We want to sell a six-axis collaborative robot arm on its own wheeled cart, with a teach pendant. The buyers are technical colleges, labs and small workshops ordering from our catalogue. They'll roll it from room to room and work beside it without a fence. Figure on 500 a year, at a middle price. We're a robot builder with lathes, mills and hand assembly. We can't cut gears, and any tooling has to pay for itself at these numbers.

The arm carries 5 kg at 917 mm reach, shoulder axis to last axis, and must stand 100 N at the tool. On a fixed base each axis should reach 180° a second. The elbow needs 140° either way, the others 320°. Keep cables inside the arm, the arm under 25 kg so two people can lift it, and sealing at IP54. The axes must hold when power goes, and staff must be able to free one by hand if somebody is trapped. The tool face is ISO 9409-1-50-4-M6. Next to it we need an eight-pin M8 socket with 24 V at 0.5 A, and a button for hand guiding. Our control box stands beside the cart and gives 48 V, 600 W at most, through a size 3A heavy-duty connector (22 mm square cut-out, two M3 screws 30 mm apart).

The cart can't be bolted down or have outriggers, and it mustn't tip over, even in a power cut. 0.8 m/s at the tool is enough there. Keep it within 1 m by 1 m, pendant and handle included, under 220 kg with the arm, and put the arm's mounting face 0.8 to 1.05 m up. It needs closed storage for cables and grippers. Our existing pendant, 304 by 216 mm with a carrying handle, hangs on it, and the operator should be able to take it 3.5 m away.

**Design reasoning**

**What the load asks of the axes**

1. **Worst pose.** The last axis is 917 mm from the shoulder, but the tool face can swing further out: 425 + 392 + √(100² + 103²) = 961 mm. There 5 kg gives 47 N·m. The links beyond the shoulder, estimated at 15 kg centred 0.45 m out, add 66. The shoulder therefore holds about 113 N·m. With 100 N at the tool instead it sees 96 + 66 = 162 N·m for a short time.

2. **Two joint sizes, three of each.** One size throughout would be simplest to make. But a large joint's bought parts weigh 3.1 kg against 0.8 kg, so three more in the wrist add 6.9 kg. The arm would reach 29 kg, and the shoulder would need about 170 N·m. Six different sizes might save some mass, but would split 3,000 joints a year into lots of 500. Two sizes give 1,500 of each.

3. **An offset wrist.** A wrist with three crossing axes folds more neatly but needs its own shafts and gears. Three equal small joints, 100 mm apart, need none. The price is a zone in which the wrist can meet the forearm.

**Drives that hold 113 N·m and let wires through**

4. **Bought strain wave gears, 100 to 1.** A planetary head with 3 arcminutes of play would move the tool 0.8 mm at full reach. The strain wave unit has practically no play and is hollow. At 3,000 rpm it gives 30 rpm, or 180°/s.

| Axis | Needed, static | Gear, average / peak |
|---|---|---|
| J1 | none from weight; acceleration and side pushes | 140 / 204 N·m |
| J2 | about 113 N·m | 140 / 204 |
| J3 | about 50 | 140 / 204 |
| J4 | about 9 | 14 / 36 |
| J5 | about 6 | 14 / 36 |
| J6 | depends on the load's offset | 14 / 36 |

The motors give 2.4 and 0.25 N·m. At 70% efficiency that makes 168 and 17.5 N·m at the output. The brakes hold 2 × 100 = 200 and 0.3 × 100 = 30 N·m. Crossed rollers in the gear unit carry tilt. On J1 this can reach J2's 204 N·m, so the supplier's rating must be confirmed above that.

5. **One stack round a hollow centre.** Gear, motor, brake, encoders and board follow each other along the axis. The stator is bonded into an aluminium carrier, clamped with the gear to a ledge in the housing by one ring of screws. The gear's input bearing locates the rotor; the rear bearing floats against a wave spring. A tube fixed to the output shields the wires from the fast shaft and brings the output angle back to the second encoder.

**Seams that come apart and links that stay light**

6. **Radial screws under a silicone band.** Bolted flanges would stand out and catch sleeves. Here a spigot enters a bore, a pin clocks it, and countersunk screws pull it onto its shoulder because their threads lie 0.1 mm nearer the port's face. If the twelve M4 of a large seam took all of a 204 N·m bend, the worst would see 4 × 204 / (12 × 0.1) = 680 N. The forearm's root is only 68 mm across and bears 175 N·m: 860 N a screw, so it gets M5.

7. **Cast A356 links.** The upper arm is 82 mm across at its waist with a 3.5 mm wall; 204 N·m bends it at about 13 MPa. The 1,500 housings of each size should justify gravity dies. Foot, elbow and tubes, at 500 each, are sand cast.

**Wires that survive a full turn**

8. **Loose wires through every joint.** Outside cables are ruled out, and slip rings would add wear and length. Torsion wires are tied on both sides of each joint, so the stretch between a tube's bushes takes the twist: 136 mm in a large joint. Each supply pole is split into thin wires, which bear twisting better than one thick one. The data pair has its own plugs.

9. **Stopping and freeing.** Two stop lines feed and enable the brakes and gate drivers; losing either closes the brakes. A button on each drive board releases only that joint's brake, straight from 48 V.

**A cart that stays down without anchors**

10. **Ballast in the floor.** With the levelling pads swivelled inward they stand 310 − 30 = 280 mm from the middle. The controller limits the tool to 1 m/s and J1 to J3 to 400°/s². The floor's reaction then lies an estimated 200 mm out, or 255 mm when one axis is stopped by its brake. The steel floor, 772 × 732 × 20 mm, weighs 88 kg. At 10 mm thick, arm, load and cart would weigh 143 kg instead of 187, and the 255 would become 333 mm: well outside the pads. The 255 itself is an estimate only 25 mm inside them, and must be worked out before release.

11. **Bolted aluminium profile.** A welded frame would need jigs and straightening; slot profile is sawn, drilled in places and bolted together, and its slots hold panels, hinges and hanger. The arm does not hang on the 5 mm top. Four M8 bolts run from clamp bars through two cross rails into a 10 mm steel disc. At 8 N·m each grips with about 5 kN, against 0.8 kN of pull from J2's peak torque.

12. **Pendant.** It hangs by its handle on a bent steel hook and leans on two buffers. Its cable slides through a grommet from five turns of 220 mm radius on the floor: 6.9 m. Three turns would hold only 4.1 m.

**Making**

- Housings: gravity die cast, milled, painted. Foot, elbow, upper arm, forearm: sand cast, then machined at the seams.
- Carriers, shields, shafts, flanges, tool flange: turned aluminium bar, so the bearing and pilot seats are cut true.
- Caps: moulded ABS with draft. Bands: moulded silicone, 2% under size. Bushes: moulded acetal.
- Disc, top, clamp bars, panels: laser cut. Floor: plasma cut.
- Bought: gears, motors, brakes, encoders, bearings, castors, connectors. The existing pendant comes complete.

**Assembly and service**

1. Build the cart from the floor up; bolt the arm's cradle together on the bench.
2. Bond the rotors and stators; build each joint aside, from the gear to the board.
3. Bolt down the foot on a bead of sealant, laid inside its bolts and dowels, then add joints and links upward, threading the wires and closing each seam with its screws and band on the way.
4. Fit gaskets and caps; plug in and calibrate.

A cap comes off with three screws and opens the board. To remove a joint, slide back its bands, undo the radial screws and release the bus contacts from their plugs, which don't pass the tubes; in the wrist, release the data contacts too.

**Check against the brief**

- 5 kg at 917 mm: met; 113 of 140 N·m. J4 allows the load's centre about 120 mm beyond the tool face.
- 100 N at the tool: met for short loads; 162 of 204 N·m at J2, 16 of 36 at J4. On top of the 5 kg it is missed: 113 + 96 = 209 N·m. You must say which is meant; the second needs a stronger J2.
- 180°/s: met by motor and gear. Full torque at full speed takes 140 × 3.14 / 0.7 = 628 W at one large motor's shaft alone, more than the supply's 600 W, so the controller limits torque at full speed and shares out the power. Lifting 5 kg at full stretch takes 113 × 3.14 / 0.7 = 507 W; whether the rest covers losses, brakes and boards must be worked out.
- Travel: ±360°, elbow ±160°. Met axis by axis, but not in every pose: J4 stays out of 125° to 235° unless J5 is within 20° of square, and on the cart J2 and J3 must keep off the top.
- Cables inside: met. The wires' twisting life is to be tested. In the wrist tubes bundle and pair fill the 5.4 mm bore, with no room to spare. Thinner bushes or wires must first give them play.
- Arm under 25 kg: met, 22 kg estimated.
- IP54: not yet met, and to be tested once the seams are sealed. The foot's sole has no gasket, so a bead of sealant closes it. The bands leave half of each seam's 1 mm gap open, and behind it no O-ring or sealant is in the model yet; spigots and gear flanges need one.
- Holding: met, 200 N·m against 113 at J2 and 30 against 9 at J4. Freeing by hand: not yet met. It works while the mains is on, but the arm must be supported and three screws removed first. Without mains it needs a 48 V battery, which the cart doesn't carry. The control box must get a buffer battery that keeps controller and 48 V alive. Each release button must come out through its cap, sealed and guarded, and free the brake in short pulses while a helper lifts the arm, with 113 / 0.96 = 118 N at the tool and more for the gear's drag. Unheld, it would sink, if slowly, onto whoever is trapped. Still to be worked out are the battery's size, the buttons' seats and leads under the caps, and the length of the pulses.
- Work without a fence: to be tested. Contact is sensed from motor current and the two encoders, not by torque sensors. At 180°/s the stretched tool does 0.96 × 3.14 = 3 m/s; the speeds that keep a blow within ISO/TS 15066 must be worked out and set in the controller.
- Tool face (four M6 on 50 mm), guiding button, M8 socket and base connector (22 mm cut-out, two M3 at 30 mm): met. The tool board gives 0.6 A at 24 V. The socket's AWG28 leads are thin but only 31 mm long, about 7 mΩ each, so 0.5 A warms each by 0.5² × 7 = 1.8 mW.
- No tipping: to be tested. If a power cut brakes J1 to J3 together in the worst pose, two pads may lift an estimated 1 to 2 mm. The cart should not overturn, but taught points need checking afterwards. On buffered power the drives must first stop the arm within the 400°/s² of point 10, which keeps the reaction near 200 mm; only then may the brakes close. From 180°/s that takes 180 / 400 = 0.45 s, so the stop relay waits 0.6 s. After 0.3 s an axis would still turn at 180 − 0.3 × 400 = 60°/s.
- 0.8 m/s on the cart: the controller allows 1 m/s, but it isn't met until the tipping is settled.
- Within 1 m by 1 m: met, about 835 × 865 mm over handle and pendant.
- Rolling from room to room: on four castors, with the arm folded over the cart, through openings over 835 mm clear; the catalogue must state that width.
- Under 220 kg: met, 182 kg estimated. Mounting face: met, 922 mm.
- Closed storage: there, behind a hinged door, but not yet fit for grippers. The pendant's coil, 440 mm across, must run free on the floor, and a shelf above it isn't in the model yet.
- Pendant 3.5 m away: met, even with the cable lying on the ground. Of the coil's 6.9 m, 0.8 m goes down from the grommet and 1.1 m up to the hand, so 5 m remain. Three turns would leave 2.2 m.
- No gear cutting: met. Middle price and payback of tooling: not costed; both must be worked out before tools are ordered.

The model that follows has neither the battery nor the outside release buttons. We can't release arm and cart to you until both, the seam seals, play for the wrist's wires, the shelf and the gentler stop in a power cut are built and tried, and the tipping and the safe contact speeds are settled.

design.py (build123d, millimetres) builds the pieces and their assembly, and ends with product, the parts list, where each made piece names the folder of its shop programs. Its other words: bodies: what moves as one, the first standing still; joins: how the copies of a body hold; joints: a tree, each at 0 in the pose drawn; stops: copies that meet at the end of a range; couples: gears, screws, belts and cables; order: each copy with the way it comes from, and how far; show: about six seconds of the product at work; yearly: how many are made in a year; spec: the ratings, loads, sizes and flows of such a product; drives: what moves each axis; tools: tool points with their payload; harnesses: wires and cables with their ends, holds and runs, cut to length. Part 1 of 4:

FILE: design.py
"""Six-axis collaborative arm, 5 kg payload and 917 mm reach, on its cart with a teach pendant."""
from collections import defaultdict
from functools import cache
from math import asin, cos, degrees, radians, sin, tan
from types import SimpleNamespace

from build123d import *


# ---------------------------------------------------------------- axes
SHOULDER_HEIGHT, UPPER_ARM, FOREARM, TOOL_OFFSET = 122, 425, 392, 103
POSE = SimpleNamespace(base=44, shoulder=26.5, elbow=94, wrist_1=14, wrist_2=81, wrist_3=180)
SEAM_GAP = 1  # between a housing and the link that turns against it
CAP_SLANT, CROWN_SLANT, CAP_ROWS = 18, 4, 36
LEAD_IN = 0.5
THIN_BREAK, PLATE_BREAK, FLOOR_BREAK = 0.3, 0.5, 1  # chamfers on cut edges that a hand meets: panels and posts, top and disc, floor
SLIP, SEAM_PLAY = 0.03, 0.07  # a pilot (g6) and a spigot (f7) are so much under their H7 bores
BAND_STRETCH = 0.02
BOND = 0.05  # glue gap on the diameter
PRESS = 0.04  # the cable tube in its flange
CLOSE = 0.02  # play of a dowel, of a pilot that centres a bearing, and of a bearing's sliding or bonded ring
# Each seam is clocked by a radial pin in a notch. Its threads lie DRAW nearer the port's face than its countersinks,
# so that the screws' cones pull the spigot onto its shoulder
PIN_D, PIN_L, PIN_IN, PIN_ROW, DRAW = 3, 8, 4.5, 3, 0.1
ZERO_ANGLE, ZERO_NOTCH = 180, 4  # an axis is at zero when a gauge lines the seam's pin up with this notch in the housing

# ---------------------------------------------------------------- screws
# The arm's screws and standoffs are set with medium thread locker, but for the caps' screws.
PITCH = {2: 0.4, 2.5: 0.45, 3: 0.5, 4: 0.7, 5: 0.8, 6: 1, 8: 1.25, 12: 1.75}
CLEARANCE = {2: 2.2, 2.5: 2.7, 3: 3.4, 4: 4.5, 5: 5.5, 6: 6.6, 8: 9}
CAP_HEAD = {2: (3.8, 1.5), 2.5: (4.5, 2), 3: (5.5, 2.5), 4: (7, 3), 5: (8.5, 4), 6: (10, 5), 8: (13, 6)}  # ISO 4762: head, key
BUTTON_HEAD = {3: (5.7, 1.65), 5: (9.5, 2.75), 6: (10.5, 3.3), 8: (14, 4.4)}  # ISO 7380: head, height
SMALL_KEY = {3: 2, 4: 2.5, 5: 3, 6: 4, 8: 5}
SUNK_HEAD = 2.24  # ISO 10642: head over thread
HEAD_SUNK = 0.3  # seam screws lie so far under the band

# ---------------------------------------------------------------- joints
# A joint's origin is where its axis (z, toward the cap) meets the axis of its side port (x).
BOARD_T, GASKET_T, GASKET_GAP, CAP_WALL, CAP_DRAFT = 1.6, 3, 2, 2.4, 1.5
POST_THREAD, POST_AF, POST_STUD, POST_UNDERCUT, SHORT_POST, POSTS = 3, 5.5, 6, 0.75, 8, 3
CAP_FLOOR, CAP_RECESS_D, CAP_BOSS_D, CAP_WELL = 1.6, 6.4, 9.4, 14  # screw wells of the cap
RIB_ANGLES, RIB_T, RIB_ROOT, RIB_REACH, RIB_PLAY, RIB_DRAFT = (45, 72, 108, 150), 1.2, CAP_WALL / 4, 4, 0.4, 0.5  # locate the cap in its housing
WAVE_GAP, WAVE_PRESS, WAVES = 1, 0.1, 3  # the spring behind the rotor's floating bearing
INPUT_LIP, INPUT_SHOULDER, INPUT_AIR, SEAL_PLAY = 1, 2, 0.5, 0.05  # round the gear's input bearing and seals
ROTOR_SCREWS, BRAKE_SCREWS, STATOR_SLOTS, ROTOR_POLES, GEAR_RATIO = 4, 3, 18, 20, 100
PILOT_H, STACK_PIN_L, PIN_FLOAT, FLAT_ANGLE = 2.5, 16, 0.5, 205
READ_HEAD, READ_HEAD_W, READ_GAP, READER_SCREW = 1.3, 5, 0.4, (2.5, 6)
RING_T, RING_AIR, RING_SCREW, OUTPUT_RING_SCREWS, FEELER_W = 4, 0.5, (2.5, 4), (135, 225), 7
BEARING_LIP, RING_COLLAR = 0.7, 0.3  # the tube's bearing lies between a shoulder of the end shield and a collar of the output ring
SHIELD_WEB, SHIELD_PILOT, SHIELD_WINDOWS, SHIELD_SCREWS = 2.5, 2, (70, 190, 310), (16, 140, 260)  # uneven, so it fits one way
SINK_R, SINK_HALF, GAP_PAD, GAP_PAD_X, GAP_PAD_GAP = (23.5, 38), 35, (12, 30, 1.25), -30, 1  # under the large bridge
BUSH_WALL, BUSH_L, BUSH_MOUTH, BUSH_PRESS = 0.8, 6, 2.5, 0.1
SOCKET_ANGLE = {"J1": 322, "J2": 38, "J3": 180, "J4": 88, "J5": 270}  # tube bus, port bus, motor, brake, encoder; J6 and J7 take the data pairs
WRIST_OUTLET = (36, 296)  # J8 of a large board: radius, angle
STOP_NETS, DATA_NETS, MOTOR_NETS, BRAKE_NETS = ("STOP_A", "STOP_B"), ("CAN_H", "CAN_L"), ("U", "V", "W"), ("COIL", "BRAKE")
# The bus plugs, row by row. Each wire has a contact of its own, and ground stands between the supply and the stop lines.
BUS_NETS = {"Large": ("+48V", "+48V", "GND", "GND", "STOP_A", "+48V", "+48V", "GND", "GND", "STOP_B"),
            "Small": ("+48V", "+48V", "GND", "STOP_A", "+48V", "GND", "GND", "STOP_B")}
FUSED_OUTLET = "+48V_WRIST"  # the elbow's board feeds forearm and wrist through a 6 A fuse
ENCODER_NETS, BUTTON_NETS = ("+3V3", "GND", "SCK", "MISO", "CS_MOTOR", "CS_OUTPUT"), ("BUTTON", "GND")
TOOL_BUS_NETS = tuple(None if net in STOP_NETS else net for net in BUS_NETS["Small"])
TOOL_NETS = ("AI0", "AI1", "DI1", "DI0", "+24V", "DO1", "DO0", "GND")


def seam_size(**sizes):
    """A seam's sizes, with those that follow from them."""
    j = SimpleNamespace(**sizes)
    j.band_r = j.port_r - 1.5  # seat of the seam band
    j.seam_thread = j.seam_screw[1] + 1.5 * PITCH[j.seam_screw[0]]
    return j


def joint_size(**sizes):
    """A joint's sizes, with the heights along its axis that follow from them."""
    j = seam_size(**sizes)
    j.out = -j.front - SEAM_GAP  # output face of the gear
    j.seat = j.out + j.gear_front  # back of the gear's flange
    j.ledge = j.seat + j.carrier_flange
    j.ledge_top = j.ledge + j.ledge_t
    j.gear_back = j.seat + j.gear_depth
    j.input_end = j.gear_back + 6
    j.cup_floor = j.seat - 3
    j.cup_bore = j.input_seat + 2 * (INPUT_LIP + INPUT_AIR)
    j.input_bearing_z = j.cup_floor - INPUT_SHOULDER - j.input_bearing_w
    j.stack_top = j.stack_z + j.stack
    j.floor = j.stack_top + j.winding + 2  # inside of the carrier's rear wall
    j.bearing_z = j.floor - WAVE_GAP
    j.deck = j.floor + j.bearing_w + 1.5  # outside of it
    j.shield = j.deck - SHIELD_PILOT
    j.shield_bore = j.brake_d + 3
    j.motor_ring = j.deck + j.brake_h + RING_AIR
    j.web = j.motor_ring + RING_T + RING_AIR
    j.reader = j.web + SHIELD_WEB
    j.output_ring = j.reader + BOARD_T + READ_HEAD + READ_GAP
    j.boss_top = j.output_ring - RING_AIR
    j.tube_bearing_z = j.boss_top - j.tube_bearing_w
    j.tube_seat = j.tube_d - 1
    j.tube_top = j.output_ring + RING_T + RING_AIR
    j.board = j.reader + SHORT_POST
    j.cap_seat = j.board + BOARD_T + j.top_post
    return j


LARGE = joint_size(
    name="Large", radius=60, front=65, port=74, port_r=57, rim=48, crown=101, cap_corner=16, cap_dome=4, cap_taper=2.5, blend=3,
    wall=4, spigot_d=100, spigot=12, window_d=92, seam_screw=(4, 12), seam_screws=12, seam_row=6.5, ledge_t=9,
    gear_d=112, gear_flange=9, gear_pcd=103, gear_screw=(4, 20), gear_screws=12, gear_body=90, gear_front=21,
    gear_depth=27.5, cup_d=63.5, output_d=76, output_pcd=57, output_screw=(5, 12), pilot_d=44, roller=3.5,
    input_d=42, input_pcd=35.5, input_bore=29, rotor_screw=(3, 30), flange_web=6, flange_recess=76,
    input_seat=35, input_bearing_d=47, input_bearing_w=7, cup_boss_d=48,  # the input bearing is a 6807
    stator_d=85, stator_bore=63, stator_rim=2.2, stack=23, stack_z=-10, winding=5.5, rotor_bore=51,
    carrier_d=95, carrier_flange=4, lead_notch=14, lead_r=38, bearing="6805", bearing_bore=25, bearing_d=37, bearing_w=7,
    shaft_bore=19.5, shaft_shoulder=28, brake_bore=24, flat=11, tube_d=18, tube_bore=14, wave_t=0.5,
    brake_d=70, brake_h=15, brake_pcd=62, brake_screw=(3, 16), ring_d=44,
    tube_bearing="6703", tube_bearing_d=23, tube_bearing_w=4, boss_d=27, shield_window=56, shield_screw=(3, 30), sink=True,
    post_r=44, top_post=30, board_d=97, board_hole=20, socket_r=36, motor_socket_r=41, data_socket=(39.5, 18), bundle=4.6)
SMALL = joint_size(
    name="Small", radius=42, front=47, port=52, port_r=39.5, rim=34, crown=76, cap_corner=7, cap_dome=2, cap_taper=2.5, blend=3,
    wall=3.5, spigot_d=67, spigot=8.5, window_d=59, seam_screw=(3, 10), seam_screws=8, seam_row=4.6, ledge_t=7,
    gear_d=74, gear_flange=7, gear_pcd=67, gear_screw=(3, 16), gear_screws=8, gear_body=54, gear_front=19,
    gear_depth=18, cup_d=35.5, output_d=45, output_pcd=34, output_screw=(3, 10), pilot_d=24, roller=2.2,
    input_d=27, input_pcd=21.5, input_bore=14, rotor_screw=(2, 16), flange_web=4.5, flange_recess=48,
    input_seat=17, input_bearing_d=26, input_bearing_w=5, cup_boss_d=27,  # the input bearing is a 6803
    stator_d=50, stator_bore=35, stator_rim=1.6, stack=8, stack_z=-1, winding=4, rotor_bore=26,
    carrier_d=60, carrier_flange=3, lead_notch=10, lead_r=21, bearing="6802", bearing_bore=15, bearing_d=24, bearing_w=5,
    shaft_bore=11, shaft_shoulder=16.6, brake_bore=14.5, flat=6.5, tube_d=10, tube_bore=7, wave_t=0.3,
    brake_d=36, brake_h=10, brake_pcd=30, brake_screw=(2.5, 12), ring_d=34,
    tube_bearing="679", tube_bearing_d=14, tube_bearing_w=4.5, boss_d=18, shield_window=30, shield_screw=(3, 25), sink=False,
    post_r=26.5, top_post=20, board_d=66, board_hole=14, socket_r=24, motor_socket_r=25, data_socket=(27, 64), bundle=3.6)
# The forearm's root bears 175 N m at the elbow's peak: 860 N, or 60 MPa, on the worst screw if the shoulder took none.
ROOT = seam_size(name="Root", port_r=41, spigot_d=68, spigot=16, window_d=56, seam_screw=(5, 12), seam_screws=12, seam_row=9)

# ---------------------------------------------------------------- links
UPPER_TUBE = UPPER_ARM - 2 * LARGE.port
UPPER_ROWS = [(2, 55), (7, 49), (20, 45), (60, 42), (UPPER_TUBE / 2, 41)]  # from a port's face: along, radius
UPPER_ROWS += [(UPPER_TUBE - along, r) for along, r in UPPER_ROWS[-2::-1]]
ELBOW_OFFSET, ELBOW_PORT, ELBOW_DEPTH, ELBOW_DOME, ELBOW_BLEND = 56, 74, 102, 47, 2.5
FORE_TUBE = FOREARM - ELBOW_PORT - SMALL.port
FORE_ROWS = [(2, 40), (12, 38.5), (46, 36.5), (136, 35), (180, 34.5), (216, 34.5), (251, 36), (FORE_TUBE - 2, 39)]
TUBE_WALL, SPIGOT_WALL = 3.5, 7
FOOT_H = SHOULDER_HEIGHT + LARGE.out
FOOT_R, FOOT_RIM, FOOT_ROOM_R, FOOT_ROOM_H = 88, 10, 68, 18
FOOT_PCD, FOOT_BOLT, FOOT_POCKET, DOWEL_D, DOWEL_L, DOWEL_DEPTH, DOWEL_SLOT = 150, 8, 18, 8, 22, 9, 10
WASHER_BORE, WASHER_D, WASHER_T = 8.4, 16, 1.6  # ISO 7089
PAD_X, PAD_W, PAD_H, INLET_Z = 73, 46, 40, 24
INLET_W, INLET_R, INLET_DEPTH, INLET_SCREWS = 22, 3, 26, 30  # panel cut-out of a heavy-duty housing, size 3A
INLET_L, HOOD_L, HOOD_W, HOOD_H, GLAND_L, CLIP_T, CLIP_PIN_D, ROBOT_CABLE_D = 20, 38, 28, 30, 14, 0.8, 5, 12
TOOL_L = TOOL_OFFSET + SMALL.out
TOOL_R, TOOL_ROOM_D, TOOL_FLOOR, TOOL_NOSE = 39, 62, 12, 7
ISO_D, ISO_PCD, ISO_THREAD, ISO_PIN, ISO_RECESS, ISO_DEPTH = 63, 50, 6, 6, 31.5, 6  # ISO 9409-1-50-4-M6
ISO_THREAD_DEPTH = 8
TOOL_PORT_Z, TOOL_PORT_FACE = -27, 37.5
TOOL_PORTS = {"socket": (0, 8, 0.5, 14), "button": (125, 12, 0.75, 18)}  # angle, thread, pitch, spot face
TOOL_BOARD_D, TOOL_POST_R, TOOL_POST, TIE_POST, TOOL_POST_ANGLES = 56, 22, SHORT_POST, 20, (90, 270)
TOOL_SOCKETS = {"J1": (13, 215), "J2": (8, 0), "J3": (9, 125), "J4": (20.5, 232)}  # bus, tool socket, button, data: radius, angle

# ---------------------------------------------------------------- cart
CART_W, CART_D, CART_H, CASTOR_H, PLATE_T, FLOOR_T, PANEL_T = 800, 760, 912, 102, 5, 20, 1.5
CORNER, CORNER_R, CORNER_CORE, RAIL_W, RAIL_H, BAR_W = 40, 30, 12, 30, 60, 40
SLOT = [(4.1, 0), (4.1, 2.2), (8.2, 2.2), (8.2, 4.8), (4, 9)]  # slot 8: half width, depth
SLOT_LIP, SLOT_DEPTH = SLOT[1][1], SLOT[-1][1]
FRAME_LOW, FRAME_TOP = CASTOR_H + FLOOR_T, CART_H - PLATE_T
OPEN_LOW, OPEN_TOP = FRAME_LOW + RAIL_H, FRAME_TOP - RAIL_H
OPEN_H, OPEN_MID = OPEN_TOP - OPEN_LOW, (OPEN_TOP + OPEN_LOW) / 2
LONG_RAIL, SHORT_RAIL, CROSS_RAIL = CART_W - 2 * CORNER, CART_D - 2 * CORNER, CART_W - 2 * RAIL_W
CART_SCREW, CART_BOLT, CORE_THREAD, RAIL_THREAD, KEY_HOLE, NUT_L = 6, 8, 18, 21, 7, 18
RAIL_ROWS, RAIL_CORE = (-15, 15), 6.8
JAMB_SCREWS, JAMB_BORE, JAMB_SUNK = (-220, 0, 220), 11, 12
PANEL_GAP, PANEL_SUNK, PANEL_R, PANEL_SCREW, PANEL_EDGE, PANEL_END = 1, 1, 2, 5, 15, 85
DOOR_GAP = 3
DOOR_W, DOOR_H = SHORT_RAIL - BAR_W - 2 * DOOR_GAP, OPEN_H - 2 * DOOR_GAP
HINGE_H, HINGE_W, HINGE_T, HINGE_SCREWS, HINGE_SPAN = 80, 34, 8, 48, 564
HANDLE_SPAN, HANDLE_H, HANDLE_ROUND = 104, 32, 3
FLOOR_INSET, FLOOR_R, CASTOR_INSET, CASTOR_PLATE, CASTOR_T, CASTOR_HOLES = 14, 14, 70, 80, 6, 60
CASTOR_SWIVELS = (-20, 135, -45, -45)
ARM_X, DISC_D, DISC_T = 60, 300, 10
DISC_SCREWS, CLAMP_BAR_L, CLAMP_BAR_T, CLAMP_BAR_R = 184, 230, 6, 3  # four bolts come up through cross rails and top into the disc
# Each is set with thread locker at 8 N m, and so grips its rail with 5 kN, at 75 MPa; J2's peak torque pulls the worst with 0.8 kN.
# A steel sleeve round it stays clear of the top at any height of the rail, and keeps a bolt that is overtightened from crushing it
SLEEVE_D, SLEEVE_HOLE, SLEEVE_SHORT = 14, 14.25, 0.5
CABLE_HOLE, CABLE_HOLE_D = (288, 10), 80
GROMMET_AT, GROMMET_HOLE, GROMMET_BORE = (203, 797), 40, 32
FLOOR_EXITS = {"Robot cable": (298, 10), "Pendant cable": (220, -200)}
HANGER_X, HANGER_W, HANGER_T, HANGER_DROP, HANGER_REACH, HANGER_LIP, HANGER_SCREWS = -73, 52, 3, 47, 25, 16, 26
HOOK_TAPER = (3, 3)  # lead-in of the hook's lip, which catches the pendant's handle
BUFFER_D, BUFFER_L, BUFFER_SPAN = 20, 35, 220  # back the hanging pendant below its keys
PENDANT_W, PENDANT_H, PENDANT_T, PENDANT_X, PENDANT_Z, PENDANT_OUT, PENDANT_TILT = 304, 216, 28, -85, 718, 70, 5
SCREEN_W, SCREEN_H, SCREEN_AT = 214, 154, (-22, -4)
STOP_AT, PENDANT_BUTTONS, KEYS_AT, KEY_PITCH = (112, 80), [(42, 88), (76, 88)], (111, -22), (21, 22)
PENDANT_R, PENDANT_SEAM, PENDANT_CABLE_X, PENDANT_CABLE_D = 20, 1, 138, 8

UP = (Align.CENTER, Align.CENTER, Align.MIN)
DOWN = (Align.CENTER, Align.CENTER, Align.MAX)


# ================================================================ sketches and patterns
def chamfered(points):
    """Corners (r, z); a third number breaks that corner by so much."""
    out = []
    for before, p, after in zip([points[-1], *points], points, [*points[1:], points[0]]):
        here = Vector(*p[:2])
        ends = [here + (Vector(*q[:2]) - here).normalized() * p[2] for q in (before, after)] if len(p) > 2 else [here]
        out += [(e.X, e.Y) for e in ends]
    return out


def half_section(points, plane=Plane.XZ):
    """The half section of a round piece, through corners (r, z)."""
    with BuildSketch(plane) as sketch:
        with BuildLine():
            Polyline(*chamfered(points), close=True)
        make_face()
    return sketch.sketch


def ring_section(inner_d, outer_d, low, high):
    return half_section([(inner_d / 2, low), (outer_d / 2, low), (outer_d / 2, high), (inner_d / 2, high)])


def polar(r, angle, z=0):
    return r * cos(radians(angle)), r * sin(radians(angle)), z


def bolt_circle(d, count, z=0, start=0):
    return [Pos(polar(d / 2, start + 360 * k / count, z)) for k in range(count)]


def grid(width, depth, z=0):
    return [Pos(sx * width / 2, sy * depth / 2, z) for sx, sy in ((1, 1), (-1, 1), (-1, -1), (1, -1))]


def radial(r, angle, z):
    """A place on a cylinder, with z pointing outward."""
    return Rot(0, 0, angle) * Pos(r, 0, z) * Rot(0, 90, 0)


def port_of(j):
    """The seam at a housing's side port. A seam's origin is the middle of the port's face, and z points out of it."""
    return radial(j.port, 0, 0)


def seam_hole_places(j):
    return [radial(j.band_r - HEAD_SUNK, 360 * (k + 0.5) / j.seam_screws, -j.seam_row) for k in range(j.seam_screws)]


def seam_screw_places(j):
    return [hole * Pos(-DRAW, 0, DRAW) for hole in seam_hole_places(j)]


def seam_pin_place(j):
    return radial(j.spigot_d / 2, 0, -PIN_ROW)


def seam_notch(j):
    """Inner radius, outer radius and depth of the notch for the seam's pin."""
    return j.spigot_d / 2 - 1, j.band_r + 1, PIN_ROW + PIN_D / 2 + 0.5


def drill(places, d, depth):
    """Holes down from each place, in the part that is being built."""
    with Locations(*places):
        Cylinder(d / 2, depth, align=DOWN, mode=Mode.SUBTRACT)


def countersink(places, thread, depth):
    with Locations(*[p * Pos(0, 0, 1) for p in places]):
        head, hole = SUNK_HEAD * thread / 2 + 1, CLEARANCE[thread] / 2
        Cone(hole, head, head - hole, align=DOWN, mode=Mode.SUBTRACT)
    drill(places, CLEARANCE[thread], depth)


def notch(frame, inner, outer, depth, width=PIN_D + CLOSE):
    """A slot along the frame's x and down from it."""
    with BuildSketch(Plane(frame)) as slot:
        with Locations(((inner + outer) / 2, 0)):
            SlotCenterToCenter(outer - inner, width)
    extrude(slot.sketch, -depth, mode=Mode.SUBTRACT)


def cut_seam_holes(j, seam):
    countersink([seam * p for p in seam_hole_places(j)], j.seam_screw[0], j.band_r - j.spigot_d / 2 + 1)
    notch(seam, *seam_notch(j))


def cut_seam_threads(j, seam, depth):
    drill([seam * p for p in seam_screw_places(j)], j.seam_screw[0], depth)
    drill([seam * seam_pin_place(j)], PIN_D, PIN_IN)


def cut_port(j, seam):
    """The female half of a seam: H7 bore with its shoulder, the band's seat, a ring of countersunk holes and the pin's notch."""
    plane, axis, r = Plane(seam * Rot(90, 0, 0)), Axis(seam), j.spigot_d / 2
    bore = [(0, -j.spigot), (r, -j.spigot), (r, -LEAD_IN), (r + LEAD_IN, 0), (0, 0)]
    seat = [(j.band_r, -j.spigot), (j.port_r + 6, -j.spigot), (j.port_r + 6, 0), (j.band_r, 0)]
    for points in (bore, seat):
        revolve(half_section(points, plane), axis, mode=Mode.SUBTRACT)
    cut_seam_holes(j, seam)


def blend_port(part, radius):
    """Rounds the crease where a side port meets its barrel."""
    fillet([e for e in part.edges() if e.geom_type not in (GeomType.LINE, GeomType.CIRCLE)], radius)


# ================================================================ made pieces of a joint
def rim_plane(j, lift=0):
    """The slanted plane between housing and cap."""
    return Plane(Pos(0, 0, j.rim) * Rot(0, -CAP_SLANT, 0)).offset(lift)


def housing_skin(j, stock=0):
    with BuildPart() as skin:
        with Locations(Pos(0, 0, -j.front - stock) * Rot(0, 0, 180)):
            Cylinder(j.radius, j.front + j.crown + stock, align=UP)
        with Locations(radial(0, 0, 0)):
            Cylinder(j.port_r, j.port + stock, align=UP)
        blend_port(skin, j.blend)
        split(bisect_by=rim_plane(j, stock), keep=Keep.BOTTOM)
    return skin.part


def housing_room(j):
    """The cored room behind the gear's ledge"""
    with BuildPart() as room:
        with Locations(Pos(0, 0, j.ledge_top) * Rot(0, 0, 180)):
            Cylinder(j.radius - j.wall, j.crown - j.ledge_top, align=UP)
        fillet(room.edges().sort_by(Axis.Z)[0], 2)
        with Locations(radial(0, 0, 0)):
            Cylinder(j.port_r - j.wall, j.port - j.spigot - j.wall - 2, align=UP)
            Cylinder(j.window_d / 2, j.port, align=UP)
        split(bisect_by=Plane.XY.offset(j.ledge_top), keep=Keep.TOP)
    return room.part


def gear_recess(j):
    return j.gear_d + 0.6


def gear_screw_places(j, z):
    return bolt_circle(j.gear_pcd, j.gear_screws, z, 180 / j.gear_screws)


def stack_pin_place(j, z):
    """One dowel clocks gear, carrier and housing."""
    return Pos(-j.gear_pcd / 2, 0, z)


def zero_notch(j):
    return Pos(0, 0, -j.front) * Rot(0, 0, ZERO_ANGLE) * Rot(180, 0, 0), j.radius, j.radius + 2, ZERO_NOTCH


def make_housing(j):
    recess, bore = gear_recess(j) / 2, j.carrier_d / 2
    skin, room = housing_skin(j), housing_room(j)
    with BuildPart() as housing:
        add(skin)
        add(room, mode=Mode.SUBTRACT)
        revolve(half_section([(0, -j.front), (recess + LEAD_IN, -j.front), (recess, LEAD_IN - j.front), (recess, j.ledge),
                              (bore, j.ledge, LEAD_IN), (bore, j.ledge_top), (0, j.ledge_top)]), Axis.Z, mode=Mode.SUBTRACT)
        drill(gear_screw_places(j, j.ledge_top), j.gear_screw[0], j.ledge_t)
        drill([stack_pin_place(j, j.ledge_top)], j.gear_screw[0] + CLOSE, j.ledge_t)
        notch(*zero_notch(j))
        cut_port(j, port_of(j))
    return housing.part


def cap_dome(j, inset=0):
    """The cap's tapered skirt, running on below its rim, under a shallow crown that falls toward the port."""
    low, eave, top = j.rim - j.radius * tan(radians(CAP_SLANT)) - 4, j.crown - j.cap_dome - inset, j.crown - inset
    foot, corner = ((j.radius - inset - (z - j.rim + 4) * tan(radians(j.cap_taper)), z) for z in (low, eave))
    with BuildLine() as outline:
        Line(foot, corner)
        TangentArc((0, top), corner, tangent=(1, 0))
        fillet(outline.vertices().sort_by_distance((*corner, 0))[0], j.cap_corner - inset)
    rows = sorted((outline.wire() @ (k / CAP_ROWS) for k in range(CAP_ROWS + 1)), key=lambda p: -p.X)[:-1]
    with BuildPart() as dome:
        for p in rows:
            lean = CROWN_SLANT * min((p.Y - low) / (eave - j.cap_corner - low), 1)
            with BuildSketch(Plane(Pos(0, 0, p.Y) * Rot(0, lean, 0) * Rot(0, 0, 180))):
                Circle(p.X)
        loft()
    return dome.part


def post_places(j, z):
    return bolt_circle(2 * j.post_r, POSTS, z)


def cap_outside(j):
    """The cap as a solid, with its three screw wells."""
    dome, taper = cap_dome(j), CAP_WELL * tan(radians(CAP_DRAFT))
    with BuildPart() as cap:
        add(dome)
        with Locations(*post_places(j, j.cap_seat + CAP_FLOOR)):
            Cone(CAP_RECESS_D / 2, CAP_RECESS_D / 2 + taper, CAP_WELL, align=UP, mode=Mode.SUBTRACT)
        drill(post_places(j, j.cap_seat + CAP_FLOOR), CLEARANCE[POST_THREAD], CAP_FLOOR)
    return cap.part


def cap_ribs(j, outer):
    """Upright ribs from outside the board to that radius; each starts with a lead-in below the housing's rim."""
    inner = j.board_d / 2 + 1.5
    with BuildPart() as rib:
        with BuildSketch():
            with Locations((inner, 0)):
                Rectangle(outer - inner, RIB_T, align=(Align.MIN, Align.CENTER))
        extrude(amount=j.crown, taper=-RIB_DRAFT)
        chamfer(rib.edges().group_by(Axis.Z)[0].sort_by(Axis.X)[-1], 1)
    fall = (j.radius - j.wall) * tan(radians(CAP_SLANT))
    return [Rot(0, 0, side * a) * Pos(0, 0, j.rim + fall * cos(radians(a)) - RIB_REACH) * rib.part for a in RIB_ANGLES for side in (-1, 1)]


def cap_lugs(j):
    """The ribs' lower ends, which reach through the gasket into the housing."""
    return [split(rib, rim_plane(j, GASKET_GAP), Keep.BOTTOM) for rib in cap_ribs(j, j.radius - j.wall - RIB_PLAY)]


def cap_room(j):
    dome, ribs, taper = cap_dome(j, CAP_WALL), cap_ribs(j, j.radius), CAP_WELL * tan(radians(CAP_DRAFT))
    with BuildPart() as room:
        add(dome)
        add(ribs, mode=Mode.SUBTRACT)
        roots = room.faces().sort_by(SortBy.AREA)[-1].inner_wires()
        fillet([flank for root in roots for flank in root.edges().sort_by(SortBy.LENGTH)[-2:]], RIB_ROOT)
        with Locations(*post_places(j, j.cap_seat)):
            Cone(CAP_BOSS_D / 2, CAP_BOSS_D / 2 + taper, CAP_WELL, align=UP, mode=Mode.SUBTRACT)
    return room.part


def make_cap(j):
    outside, room, lugs = cap_outside(j), cap_room(j), cap_lugs(j)
    with BuildPart() as cap:
        add(outside)
        add(room, mode=Mode.SUBTRACT)
        split(bisect_by=rim_plane(j, GASKET_GAP), keep=Keep.TOP)
        add(lugs)
    return cap.part


def make_cap_gasket(j):
    stretch = 1 / cos(radians(CAP_SLANT))
    with BuildPart() as gasket:
        with BuildSketch():
            for r, mode in ((j.radius - 0.3, Mode.ADD), (j.radius - j.wall, Mode.SUBTRACT)):
                Ellipse(r * stretch, r, mode=mode)
        extrude(amount=GASKET_T)
    return gasket.part


def band_profile(j):
    """The band is moulded under size, grips its seat and reaches half way across the seam's gap."""
    bore = round(j.band_r * (1 - BAND_STRETCH), 1)
    return [(bore, -j.spigot), (j.band_r + 2, -j.spigot), (j.band_r + 2, SEAM_GAP / 2, 0.6), (bore, SEAM_GAP / 2)]


def make_seam_band(j):
    with BuildPart() as band:
        revolve(half_section(band_profile(j)), Axis.Z)
    return band.part


def carrier_profile(j):
    """Flange, barrel and the end shield's pilot; inside, the seats of bearing (G6), stator and gear."""
    flange, barrel, pilot = j.gear_d / 2 - 0.5, (j.carrier_d - SEAM_PLAY) / 2, (j.shield_bore - CLOSE) / 2
    gear, stator, coils = j.gear_body / 2, (j.stator_d + BOND) / 2, j.stator_d / 2 - j.stator_rim + 0.9
    bearing, lip = (j.bearing_d + CLOSE) / 2, j.bearing_d / 2 - 1.5
    return [(gear, j.seat, LEAD_IN), (flange, j.seat, LEAD_IN), (flange, j.ledge), (barrel, j.ledge), (barrel, j.shield, LEAD_IN),
            (pilot, j.shield), (pilot, j.deck, LEAD_IN),
            (lip, j.deck), (lip, j.floor + j.bearing_w), (bearing, j.floor + j.bearing_w), (bearing, j.floor, LEAD_IN),
            (coils, j.floor), (coils, j.stack_top), (stator, j.stack_top), (stator, j.gear_back + 0.5, LEAD_IN), (gear, j.gear_back + 0.5)]


def brake_screw_places(j, z):
    return bolt_circle(j.brake_pcd, BRAKE_SCREWS, z, 30)


def shield_screw_places(j, z):
    return [Pos(polar(j.post_r + 0.5, angle, z)) for angle in SHIELD_SCREWS]


def lead_notch(j):
    """The open notch that the motor's plug passes."""
    return Pos(0, 0, j.deck) * Rot(0, 0, SOCKET_ANGLE["J3"]), j.lead_r, j.carrier_d / 2, j.deck - j.stack_top - 1.5, j.lead_notch


def make_motor_carrier(j):
    with BuildPart() as carrier:
        revolve(half_section(carrier_profile(j)), Axis.Z)
        drill(gear_screw_places(j, j.ledge), CLEARANCE[j.gear_screw[0]], j.carrier_flange)
        drill([stack_pin_place(j, j.ledge)], j.gear_screw[0], j.carrier_flange)
        drill(brake_screw_places(j, j.deck), j.brake_screw[0], j.deck - j.floor)
        drill(shield_screw_places(j, j.shield), j.shield_screw[0], POST_STUD + 0.5)
        notch(*lead_notch(j))
    return carrier.part


def sink_top(j):
    return j.board - GAP_PAD_GAP


def shield_profile(j):
    """Pilot bore, room for the motor's ring, and the shoulder that keeps the tube's bearing off the rotor; round its seat, the boss that centres the reader."""
    outer, bore, room, seat = j.carrier_d / 2, j.shield_bore / 2, j.ring_d / 2 + 1.5, (j.tube_bearing_d + CLOSE) / 2
    plate, lip = j.motor_ring + 1, j.tube_bearing_d / 2 - BEARING_LIP
    return [(bore, j.shield, LEAD_IN), (bore, plate), (room, plate), (room, j.web), (lip, j.web), (lip, j.tube_bearing_z), (seat, j.tube_bearing_z),
            (seat, j.boss_top, 0.3), (j.boss_d / 2, j.boss_top), (j.boss_d / 2, j.reader), (outer, j.reader, LEAD_IN), (outer, j.shield, LEAD_IN)]


def read_head_places(j, z):
    return bolt_circle(j.ring_d - 6, 2, z)


def reader_screw_places(j, z):
    return bolt_circle(j.ring_d + 9, 2, z, SOCKET_ANGLE["J5"])


def make_end_shield(j):
    """A three-legged bridge over the brake. It carries the tube's bearing, the reader and the board, and takes the bridge's heat"""
    with BuildPart() as shield:
        revolve(half_section(shield_profile(j)), Axis.Z)
        if j.sink:
            land = ring_section(2 * SINK_R[0], 2 * SINK_R[1], j.reader, sink_top(j))
            revolve(Rot(0, 0, 180 - SINK_HALF) * land, Axis.Z, 2 * SINK_HALF)
        with Locations(*[Pos(0, 0, j.motor_ring + 1) * Rot(0, 0, angle) for angle in SHIELD_WINDOWS]):
            Box(j.radius, j.shield_window, j.radius, align=(Align.MIN, Align.CENTER, Align.MAX), mode=Mode.SUBTRACT)
        with Locations(Pos(0, 0, j.web) * Rot(0, 0, FLAT_ANGLE)):  # lets feeler and key in to the motor's ring
            Box(j.radius, FEELER_W, j.radius, align=(Align.MIN, Align.CENTER, Align.MAX), mode=Mode.SUBTRACT)
        drill(shield_screw_places(j, j.reader), CLEARANCE[j.shield_screw[0]], j.reader - j.shield)
        drill(post_places(j, j.reader), POST_THREAD, POST_STUD + 1)
        drill(reader_screw_places(j, j.reader), READER_SCREW[0], j.reader - j.motor_ring)
        drill(read_head_places(j, j.reader), 1.5 * READ_HEAD_W, SHIELD_WEB)
    return shield.part


def shaft_profile(j):
    """Pilot on the wave generator, then the seats of rotor and bearing, and that of brake and encoder ring."""
    low, collar, top = j.input_end - 3, j.stack_z - 2, j.motor_ring + RING_T - 0.2
    rotor, journal = (j.rotor_bore - BOND) / 2, (j.bearing_bore - SLIP) / 2
    brake, bore = (j.brake_bore - SLIP) / 2, j.shaft_bore / 2
    return [(j.input_d / 2, low, 0.3), (j.rotor_bore / 2 + 2.5, low, 0.3), (j.rotor_bore / 2 + 2.5, collar), (rotor, collar),
            (rotor, j.stack_top, 0.3), (j.shaft_shoulder / 2, j.stack_top), (j.shaft_shoulder / 2, j.bearing_z), (journal, j.bearing_z),
            (journal, j.deck - 1.3), (brake, j.deck - 0.3), (brake, top, 0.3), (bore, top), (bore, j.input_end), (j.input_d / 2, j.input_end)]


def rotor_screw_places(j, z):
    return bolt_circle(j.input_pcd, ROTOR_SCREWS, z, 45)


def make_rotor_shaft(j):
    with BuildPart() as shaft:
        revolve(half_section(shaft_profile(j)), Axis.Z)
        drill(rotor_screw_places(j, j.stack_top), CLEARANCE[j.rotor_screw[0]], j.stack_top - j.input_end)
        with Locations(Rot(0, 0, FLAT_ANGLE) * Pos(j.flat, 0, j.deck)):  # the flat that drives brake disc and encoder ring
            Box(5, j.brake_bore, j.web - j.deck, align=(Align.MIN, Align.CENTER, Align.MIN), mode=Mode.SUBTRACT)
    return shaft.part


def flange_profile(j):
    """About its seam: the spigot lies below z = 0, the pilot for the gear above."""
    r, pilot, hub = (j.spigot_d - SEAM_PLAY) / 2, (j.pilot_d - SLIP) / 2, j.tube_seat / 2
    return [(j.flange_recess / 2, -j.spigot, LEAD_IN), (r, -j.spigot, LEAD_IN), (r, 0, LEAD_IN), (pilot, 0), (pilot, PILOT_H, LEAD_IN),
            (hub, PILOT_H, 0.3), (hub, -j.flange_web, 0.3), (j.flange_recess / 2, -j.flange_web)]


def output_screw_places(j, z):
    return bolt_circle(j.output_pcd, j.gear_screws, z)


def output_pin_place(j, z):
    return Pos(polar(j.output_pcd / 2, 180 / j.gear_screws, z))


def output_pin_slot(j):
    """The pilot centres the flange, so the gear's dowel only clocks it, in a radial slot"""
    return output_pin_place(j, 0) * Rot(0, 0, 180 / j.gear_screws), -PIN_FLOAT, PIN_FLOAT, j.flange_web + 0.3


def make_output_flange(j):
    with BuildPart() as flange:
        revolve(half_section(flange_profile(j)), Axis.Z)
        drill(output_screw_places(j, 0), CLEARANCE[j.output_screw[0]], j.flange_web)
        notch(*output_pin_slot(j))
        cut_seam_threads(j, Location(), j.seam_thread)
    return flange.part


def cable_tube_profile(j):
    """The press seat in the output flange, and the seat of rear bearing and encoder ring (g5)."""
    low, shoulder, neck = j.out - j.flange_web, j.out + PILOT_H, j.web - 1
    r, hub, journal, bore = j.tube_d / 2, (j.tube_seat + PRESS) / 2, (j.tube_seat - CLOSE / 2) / 2, j.tube_bore / 2
    return [(bore, low, 0.3), (hub, low, 0.3), (hub, shoulder), (r, shoulder), (r, neck), (journal, neck),
            (journal, j.tube_top, 0.3), (bore, j.tube_top, 0.3)]


def make_cable_tube(j):
    with BuildPart() as tube:
        revolve(half_section(cable_tube_profile(j)), Axis.Z)
    return tube.part


def make_cable_bush(j):
    """A bell mouth for each end of the cable tube, so that the wires ride on plastic"""
    bore, shank = j.tube_bore / 2 - BUSH_WALL, (j.tube_bore + BUSH_PRESS) / 2
    rim = bore + BUSH_MOUTH + 0.3
    with BuildPart() as bush:
        revolve(half_section([(bore, -BUSH_L), (shank, -BUSH_L, 0.3), (shank, 0), (rim, 0), (rim, BUSH_MOUTH), (bore, BUSH_MOUTH)]), Axis.Z)
        fillet(bush.edges().group_by(Axis.Z)[-1].sort_by(SortBy.LENGTH)[-2], BUSH_MOUTH)
    return bush.part


def make_drive_board(j):
    with BuildPart() as board:
        revolve(ring_section(j.board_hole, j.board_d, 0, BOARD_T), Axis.Z)
        drill(post_places(j, BOARD_T), POST_THREAD + 0.2, BOARD_T)
    return board.part


# ================================================================ bought pieces of a joint
def raceway(j, side):
    """The vee of the crossed roller bearing in its outer (1) or inner (-1) ring."""
    r, z = j.output_d / 2 + 0.2, (j.out + j.seat) / 2 - 1
    return [(r + 0.2 * side, z - j.roller), (r + (j.roller + 0.2) * side, z), (r + 0.2 * side, z + j.roller)]


def make_output_bearing_outer(j):
    inner, body, front = j.output_d / 2 + 0.4, j.gear_body / 2, j.seat - j.gear_flange
    with BuildPart() as ring:
        revolve(half_section([(inner, j.seat), (j.gear_d / 2, j.seat), (j.gear_d / 2, front), (body, front), (body, -j.front),
                              (inner, -j.front), *raceway(j, 1)]), Axis.Z)
        drill(gear_screw_places(j, j.seat), CLEARANCE[j.gear_screw[0]], j.gear_flange)
        drill([stack_pin_place(j, j.seat)], j.gear_screw[0] + CLOSE, j.gear_flange)
    return ring.part


def make_output_bearing_rollers(j):
    r, z, half = j.output_d / 2 + 0.2, raceway(j, 1)[1][1], j.roller + 0.15
    with BuildPart() as rollers:  # the row of crossed rollers as one ring
        revolve(half_section([(r - half, z), (r, z - half), (r + half, z), (r, z + half)]), Axis.Z)
    return rollers.part


def make_output_bearing_inner(j):
    """It seats the input bearing; that bearing's retaining ring and the lip seal in front of it are drawn in one with it"""
    r, bore, seat, seal = j.output_d / 2, j.cup_bore / 2, j.input_bearing_d / 2, j.input_seat / 2 + SEAL_PLAY
    low, high, lip = j.input_bearing_z, j.input_bearing_z + j.input_bearing_w, seat - INPUT_LIP
    front, back = low - INPUT_LIP - INPUT_AIR, high + INPUT_AIR
    with BuildPart() as ring:
        revolve(half_section([(j.pilot_d / 2, j.out, LEAD_IN), (r, j.out), *raceway(j, -1), (r, j.cup_floor), (bore, j.cup_floor),
                              (bore, back), (lip, back), (lip, high), (seat, high), (seat, low), (lip, low), (lip, front),
                              (seal, front), (seal, j.out + 3), (j.pilot_d / 2, j.out + 3)]), Axis.Z)
        drill(output_screw_places(j, j.out + 8), j.output_screw[0], 8)
        drill([output_pin_place(j, j.out + PIN_IN)], PIN_D + CLOSE, PIN_IN)
    return ring.part


def make_circular_spline(j):
    teeth, body, cover = j.cup_d / 2 + 0.1, (j.gear_body - CLOSE) / 2, j.gear_back - 3
    start, seal = cover - j.cup_d / 6, j.input_d / 2 + SEAL_PLAY
    with BuildPart() as spline:
        revolve(half_section([(teeth + 3, j.seat), (body, j.seat), (body, j.gear_back, LEAD_IN), (seal, j.gear_back), (seal, cover),
                              (teeth, cover), (teeth, start), (teeth + 3, start)]), Axis.Z)
    return spline.part


def make_flexspline(j):
    r, bore, boss, low, top = j.cup_d / 2, j.cup_bore / 2, j.cup_boss_d / 2, j.cup_floor, j.gear_back - 3.5
    with BuildPart() as cup:
        revolve(half_section([(bore, low), (r, low), (r, top), (r - 0.8, top), (r - 0.8, low + 0.8), (boss, low + 0.8),
                              (boss, low + 3), (bore, low + 3)]), Axis.Z)
    return cup.part


def make_wave_generator(j):
    """Its hollow shaft runs through the cup and shuts the grease in; the input bearing's retaining ring is drawn in one with it"""
    cam, bore, end, top = j.cup_d / 2 - 0.85, j.input_bore / 2, (j.input_d - CLOSE) / 2, j.gear_back - 4
    seat, lip, nose = j.input_seat / 2, j.input_seat / 2 + INPUT_LIP, j.out + PILOT_H + 2 * INPUT_AIR
    low, high, face = j.input_bearing_z, j.input_bearing_z + j.input_bearing_w, top - j.cup_d / 7
    with BuildPart() as generator:
        revolve(half_section([(bore, nose), (seat, nose, 0.3), (seat, low - INPUT_LIP), (lip, low - INPUT_LIP), (lip, low), (seat, low),
                              (seat, high), (lip, high), (lip, face), (cam, face), (cam, top), (end, top), (end, j.input_end, 0.3),
                              (bore, j.input_end)]), Axis.Z)
        drill(rotor_screw_places(j, j.input_end), j.rotor_screw[0], 7)
    return generator.part


def make_stator(j):
    r, bore, coil_out, coil_in = j.stator_d / 2, j.stator_bore / 2, j.stator_d / 2 - j.stator_rim, j.stator_bore / 2 + 1.3
    low, high = j.stack_z - j.winding, j.stack_top + j.winding
    with BuildPart() as stator:
        revolve(half_section([(bore, j.stack_z), (coil_in, j.stack_z), (coil_in, low), (coil_out, low), (coil_out, j.stack_z),
                              (r, j.stack_z), (r, j.stack_top), (coil_out, j.stack_top), (coil_out, high), (coil_in, high),
                              (coil_in, j.stack_top), (bore, j.stack_top)]), Axis.Z)
        with Locations((0, 0, low), (0, 0, high)):
            with PolarLocations((coil_in + coil_out) / 2, STATOR_SLOTS, 180 / STATOR_SLOTS):
                Box(r - bore, 1, 1.5 * j.winding, mode=Mode.SUBTRACT)  # between the coils
    return stator.part


def make_rotor(j):
    with BuildPart() as rotor:
        with BuildSketch(Plane.XY.offset(j.stack_z - 2)):
            Circle(j.stator_bore / 2 - 0.6)
            Circle(j.rotor_bore / 2, mode=Mode.SUBTRACT)
            with PolarLocations(j.stator_bore / 2, ROTOR_POLES):
                Rectangle(5, 0.5, mode=Mode.SUBTRACT)  # between the magnets
        extrude(amount=j.stack + 4)
    return rotor.part


def bearing_ring(bore, d, width, outer):
    """The inner ring with its groove, or the outer one with shields and balls in one piece"""
    between, ball = bore + 0.32 * (d - bore), 0.14 * (d - bore)
    with BuildPart() as ring:
        revolve(ring_section(*((between + 0.4, d) if outer else (bore, between)), 0, width), Axis.Z)
        with Locations((0, 0, width / 2)):
            Torus((d + bore) / 4, ball if outer else ball + SLIP, mode=Mode.ADD if outer else Mode.SUBTRACT)
    return ring.part


def make_input_bearing(j, outer):
    return bearing_ring(j.input_seat, j.input_bearing_d, j.input_bearing_w, outer)


def make_rotor_bearing(j, outer):
    return bearing_ring(j.bearing_bore, j.bearing_d, j.bearing_w, outer)


def make_tube_bearing(j, outer):
    return bearing_ring(j.tube_seat, j.tube_bearing_d, j.tube_bearing_w, outer)


def make_wave_spring(j):
    width, swing, rows = 1.8, (WAVE_GAP - j.wave_t) / 2 + WAVE_PRESS, 8
    with BuildPart() as wave:
        for k in range(rows + 1):
            middle = Pos((j.bearing_d - width) / 2 - 0.2, 0, WAVE_GAP / 2 + swing * sin(radians(360 * k / rows)))
            with BuildSketch(Plane(Rot(0, 0, 360 / WAVES * k / rows) * middle * Rot(90, 0, 0))):
                Rectangle(width, j.wave_t)
        loft(ruled=True)
    with BuildPart() as spring:
        add([Rot(0, 0, 360 * k / WAVES) * wave.part for k in range(WAVES)])
    return spring.part


def brake_head_z(j):
    return j.deck + j.brake_screw[1] - 5


def make_brake(j):
    r, bore, room = j.brake_d / 2, j.brake_bore / 2 + 2.5, j.brake_pcd / 2 - 3
    with BuildPart() as brake:
        revolve(half_section([(bore, j.deck), (r, j.deck), (r, j.deck + j.brake_h), (bore, j.deck + j.brake_h),
                              (bore, j.deck + 4.1), (room, j.deck + 4.1), (room, j.deck + 1.4), (bore, j.deck + 1.4)]), Axis.Z)
        top = brake_screw_places(j, j.deck + j.brake_h)
        drill(top, CLEARANCE[j.brake_screw[0]], j.brake_h)
        drill(top, CAP_HEAD[j.brake_screw[0]][0] + 0.5, j.deck + j.brake_h - brake_head_z(j))
    return brake.part


def flatted_bore(j, z):
    with BuildSketch(Plane(Pos(0, 0, z) * Rot(0, 0, FLAT_ANGLE))) as bore:
        Circle(j.brake_bore / 2)
        with Locations((j.flat + SLIP / 2, 0)):
            Rectangle(j.brake_bore, j.brake_bore, align=(Align.MIN, Align.CENTER), mode=Mode.SUBTRACT)
    return bore.sketch


def make_brake_disc(j):
    with BuildPart() as disc:
        revolve(ring_section(0, j.brake_pcd - 7, j.deck + 1.5, j.deck + 4), Axis.Z)
        revolve(ring_section(0, j.brake_bore + 4, j.deck, j.deck + j.brake_h), Axis.Z)
        extrude(flatted_bore(j, j.deck), j.brake_h, mode=Mode.SUBTRACT)
    return disc.part


# Each ring slides on its seat. It is set to READ_GAP with a feeler and locked by its set screws.
# They drive nothing but the ring, and take 0.1 N m: 200 N, which bends a wrist's 1 mm wall with a quarter of its yield stress.
def motor_ring_screws(j):
    return [radial(j.flat + RING_SCREW[1], FLAT_ANGLE, j.motor_ring + RING_T / 2)]


def output_ring_screws(j):
    return [radial((j.tube_seat - CLOSE / 2) / 2 + RING_SCREW[1], angle, j.output_ring + RING_T / 2) for angle in OUTPUT_RING_SCREWS]


def cut_ring_screws(j, places):
    drill(places, RING_SCREW[0], RING_SCREW[1] + 1)
    drill([p * Rot(180, 0, 0) for p in places], CLEARANCE[RING_SCREW[0]], j.ring_d / 2)


def make_motor_ring(j):
    with BuildPart() as ring:
        revolve(ring_section(0, j.ring_d, j.motor_ring, j.motor_ring + RING_T), Axis.Z)
        extrude(flatted_bore(j, j.motor_ring), RING_T, mode=Mode.SUBTRACT)
        cut_ring_screws(j, motor_ring_screws(j))
    return ring.part


def make_output_ring(j):
    with BuildPart() as ring:
        revolve(ring_section(j.tube_seat, j.ring_d, j.output_ring, j.output_ring + RING_T), Axis.Z)
        revolve(ring_section(j.tube_seat, j.tube_seat + 2 * BEARING_LIP, j.output_ring - RING_COLLAR, j.output_ring), Axis.Z)
        cut_ring_screws(j, output_ring_screws(j))
    return ring.part


def reader_length(j):
    return j.ring_d + 15

def make_encoder_reader(j):
    """Two opposite heads read each ring, so that a shift of the ring cancels."""
    low = j.motor_ring + RING_T + READ_GAP
    with BuildPart() as reader:
        with BuildSketch(Plane.XY.offset(j.reader)):
            Circle(j.ring_d / 2 + 0.5)
            SlotOverall(reader_length(j), 8, rotation=SOCKET_ANGLE["J5"])
            Circle((j.boss_d + BOND) / 2, mode=Mode.SUBTRACT)
        extrude(amount=BOARD_T)
        with Locations(*read_head_places(j, low)):
            Box(READ_HEAD_W, READ_HEAD_W, j.output_ring - READ_GAP - low, align=UP)
        drill(reader_screw_places(j, j.reader + BOARD_T), CLEARANCE[READER_SCREW[0]], BOARD_T)
    return reader.part


def make_gap_pad():
    with BuildPart() as pad:
        Box(*GAP_PAD, align=UP)
    return pad.part


# ================================================================ links
# The seams at the two ends of each link tube: size and place.
UPPER_SEAMS = [(LARGE, Location()), (LARGE, Pos(0, 0, UPPER_TUBE) * Rot(180, 0, 0))]
FORE_SEAMS = [(ROOT, Location()), (SMALL, Pos(0, 0, FORE_TUBE) * Rot(0, 180, 0))]


def spigot_outline(j, seam, collar):
    """Corners (r, z) of a tube's end, from the spigot's lead-in to a collar of that radius."""
    r = (j.spigot_d - SEAM_PLAY) / 2
    corners = [(r - LEAD_IN, -j.spigot), (r, LEAD_IN - j.spigot), (r, SEAM_GAP), (collar, SEAM_GAP)]
    return [(radius, (seam * Pos(0, 0, z)).position.Z) for radius, z in corners]


def link_skin(seams, rows):
    near, far = spigot_outline(*seams[0], rows[0][1]), spigot_outline(*seams[1], rows[-1][1])
    with BuildPart() as skin:
        with BuildSketch(Plane.XZ):
            with BuildLine():
                waist = Spline(*[(r, along) for along, r in rows])
                Polyline(waist @ 1, *far[::-1], (0, far[0][1]), (0, near[0][1]), *near, waist @ 0)
            make_face()
        revolve(axis=Axis.Z)
    return skin.part


def link_room(seams, rows, past=0):
    """The cored bore of a link tube"""
    (near, _), (far, end) = seams
    length, first, last = end.position.Z, near.spigot_d / 2 - SPIGOT_WALL, far.spigot_d / 2 - SPIGOT_WALL
    low, high = -near.spigot - past, length + far.spigot + past
    with BuildPart() as room:
        with BuildSketch(Plane.XZ):
            with BuildLine():
                waist = Spline(*[(r - TUBE_WALL, along) for along, r in rows if 10 < along < length - 10])
                Polyline(waist @ 1, (last, length - 2), (last, high), (0, high), (0, low), (first, low), (first, 2), waist @ 0)
            make_face()
        revolve(axis=Axis.Z)
    return room.part


def link_tube(seams, rows):
    skin, room = link_skin(seams, rows), link_room(seams, rows)
    with BuildPart() as tube:
        add(skin)
        add(room, mode=Mode.SUBTRACT)
        for j, seam in seams:
            cut_seam_threads(j, seam, 2 * SPIGOT_WALL)
    return tube.part


def make_upper_arm():
    return link_tube(UPPER_SEAMS, UPPER_ROWS)


def make_forearm():
    return link_tube(FORE_SEAMS, FORE_ROWS)


ELBOW_SEAM = radial(ELBOW_PORT, 0, -ELBOW_OFFSET)


def elbow_body(inset, top, reach):
    """A domed barrel about the elbow axis, and the branch that takes the forearm."""
    with BuildPart() as body:
        with Locations(Pos(0, 0, top) * Rot(0, 0, 180)):
            Cylinder(LARGE.port_r - inset, ELBOW_DEPTH - inset + top, align=DOWN)
        fillet(body.edges().sort_by(Axis.Z)[0], ELBOW_DOME - inset)
        with Locations(radial(0, 0, -ELBOW_OFFSET)):
            Cylinder(ROOT.port_r - inset, reach, align=UP)
        if not inset:
            blend_port(body, ELBOW_BLEND)
    return body.part


def elbow_room():
    body = elbow_body(LARGE.wall, -LARGE.spigot - LARGE.wall, ELBOW_PORT - ROOT.spigot - LARGE.wall)
    with BuildPart() as room:
        add(body)
        Cylinder(LARGE.window_d / 2, 2 * LARGE.spigot, align=DOWN)
        with Locations(ELBOW_SEAM):
            Cylinder(ROOT.window_d / 2, 2 * ROOT.spigot, align=DOWN)
    return room.part


def make_elbow():
    skin, room = elbow_body(0, 0, ELBOW_PORT), elbow_room()
    with BuildPart() as elbow:
        add(skin)
        add(room, mode=Mode.SUBTRACT)
        cut_port(LARGE, Location())
        cut_port(ROOT, ELBOW_SEAM)
    return elbow.part


FOOT_SEAM = Pos(0, 0, FOOT_H) * Rot(0, 0, 90)
INLET = Pos(PAD_X, 0, INLET_Z) * Rot(0, 90, 0) * Rot(0, 0, 90)
INLET_HOLES = [Pos(side * INLET_SCREWS / 2, 0, 0) for side in (-1, 1)]


CLIP_BOSS = Rot(0, 0, 65) * Pos(55, 0, 20) * Rot(180, 0, 0)  # holds the bus in the foot
CLIP_SCREW, CLIP_THREAD = (4, 12), 10.5
P_CLIP_D, P_CLIP_W, P_CLIP_T, P_CLIP_GAP, P_CLIP_REACH = 5, 10, 1.2, 0.2, 10.5


def foot_bolt_places(z):
    return bolt_circle(FOOT_PCD, 4, z, 45)


def dowel_places(z):
    return bolt_circle(FOOT_PCD, 2, z, 90)


def foot_skin(stock=0):
    """The flared bell with the pad for the base socket; stock lies on sole, pad and port."""
    neck = FOOT_H - LARGE.spigot
    with BuildPart() as foot:
        with BuildSketch(Plane.XZ):
            with BuildLine():
                flare = Spline((FOOT_R - 0.5, FOOT_RIM - 0.5), (FOOT_R - 9, 24), (LARGE.radius + 5, 36), (LARGE.port_r + 1, neck - 1))
                Polyline(flare @ 1, (LARGE.port_r + 1, neck), (LARGE.port_r + 0.5, FOOT_H + stock), (0, FOOT_H + stock),
                         (0, -stock), (FOOT_R + stock / 20, -stock), flare @ 0)
            make_face()
        revolve(axis=Axis.Z)
        with BuildSketch(Plane.XY.offset(1)):
            with Locations((PAD_X - 10, 0)):
                RectangleRounded(28, PAD_W + 4, 3)
        extrude(amount=PAD_H - 1, taper=3)
        split(bisect_by=Plane(INLET * Pos(0, 0, 0.75 * stock) * Rot(-stock / 2, 0, 0)), keep=Keep.BOTTOM)
    return foot.part


def foot_room(stock=0, past=3):
    """The cored room under the bell, with bosses for the cable clip and round bolts and dowels"""
    window = LARGE.window_d / 2
    with BuildPart() as room:
        revolve(half_section([(0, -past), (FOOT_ROOM_R - past / 10, -past), (FOOT_ROOM_R, -2.5), (FOOT_ROOM_R - 1, FOOT_ROOM_H),
                              (window, FOOT_H - LARGE.spigot - LARGE.wall), (window - 0.6, FOOT_H), (window - 0.6 - past / 10, FOOT_H + past),
                              (0, FOOT_H + past)]), Axis.Z)
        with Locations(CLIP_BOSS * Pos(0, 0, stock)):
            Cone(6.5, 5.5 - stock / 18, 18 + stock, align=DOWN, mode=Mode.SUBTRACT)
        with Locations(*foot_bolt_places(-stock)):
            Cylinder(FOOT_POCKET / 2 + LARGE.wall + 1, FOOT_H, align=UP, mode=Mode.SUBTRACT)
        with Locations(*dowel_places(-stock)):
            Cylinder(DOWEL_SLOT + 1, FOOT_H, align=UP, mode=Mode.SUBTRACT)
    return room.part


def make_foot():
    skin, room = foot_skin(), foot_room()
    with BuildPart() as foot:
        add(skin)
        add(room, mode=Mode.SUBTRACT)
        cut_port(LARGE, FOOT_SEAM)
        with BuildSketch(Plane.XY.offset(FOOT_RIM)):  # open pockets for the bolts' heads
            with PolarLocations(FOOT_PCD / 2 + 10, 4, 45):
                SlotCenterToCenter(20, FOOT_POCKET)
        extrude(amount=FOOT_H, mode=Mode.SUBTRACT)
        drill(foot_bolt_places(FOOT_RIM), CLEARANCE[FOOT_BOLT], FOOT_RIM)
        drill(dowel_places(DOWEL_DEPTH)[:1], DOWEL_D, DOWEL_DEPTH)
        with BuildSketch():  # the second dowel only clocks the foot
            with Locations(dowel_places(0)[1]):
                SlotOverall(DOWEL_SLOT, DOWEL_D, rotation=90)
        extrude(amount=DOWEL_DEPTH, mode=Mode.SUBTRACT)
        drill([CLIP_BOSS], CLIP_SCREW[0], CLIP_THREAD)
        with BuildSketch(Plane(INLET)):
            RectangleRounded(INLET_W, INLET_W, INLET_R)
        extrude(amount=-INLET_DEPTH, mode=Mode.SUBTRACT)
        drill([INLET * p for p in INLET_HOLES], 3, 8)
    return foot.part


def tool_profile():
    j, nose = SMALL, TOOL_NOSE - TOOL_L
    return [(0, ISO_DEPTH - TOOL_L), (ISO_RECESS / 2, ISO_DEPTH - TOOL_L), (ISO_RECESS / 2, -TOOL_L, LEAD_IN),
            ((ISO_D - SLIP) / 2, -TOOL_L, LEAD_IN), ((ISO_D - SLIP) / 2, nose), (TOOL_R, nose, 3), (TOOL_R, -j.spigot),
            (j.band_r, -j.spigot), (j.band_r, 0), (j.spigot_d / 2, 0, LEAD_IN), (j.spigot_d / 2, -j.spigot),
            (TOOL_ROOM_D / 2, -j.spigot), (TOOL_ROOM_D / 2, TOOL_FLOOR - TOOL_L), (0, TOOL_FLOOR - TOOL_L)]


def tool_post_places(z):
    return [Pos(polar(TOOL_POST_R, angle, z)) for angle in TOOL_POST_ANGLES]


TOOL_BOARD_HOLES = tool_post_places(TOOL_FLOOR - TOOL_L + TOOL_POST + BOARD_T)


def tool_port(name):
    return radial(TOOL_PORT_FACE, TOOL_PORTS[name][0], TOOL_PORT_Z)


def make_tool_flange():
    with BuildPart() as flange:
        revolve(half_section(tool_profile()), Axis.Z)
        cut_seam_holes(SMALL, Location())
        drill(bolt_circle(ISO_PCD, 4, ISO_THREAD_DEPTH - TOOL_L, 45), ISO_THREAD, ISO_THREAD_DEPTH)
        drill(bolt_circle(ISO_PCD, 1, ISO_DEPTH - TOOL_L), ISO_PIN, ISO_DEPTH)
        drill(tool_post_places(TOOL_FLOOR - TOOL_L), POST_THREAD, POST_STUD + 1)
        for name, (_, thread, _, spot) in TOOL_PORTS.items():
            drill([tool_port(name) * Pos(0, 0, 3)], spot, 3)
            drill([tool_port(name)], thread, 9)
    return flange.part
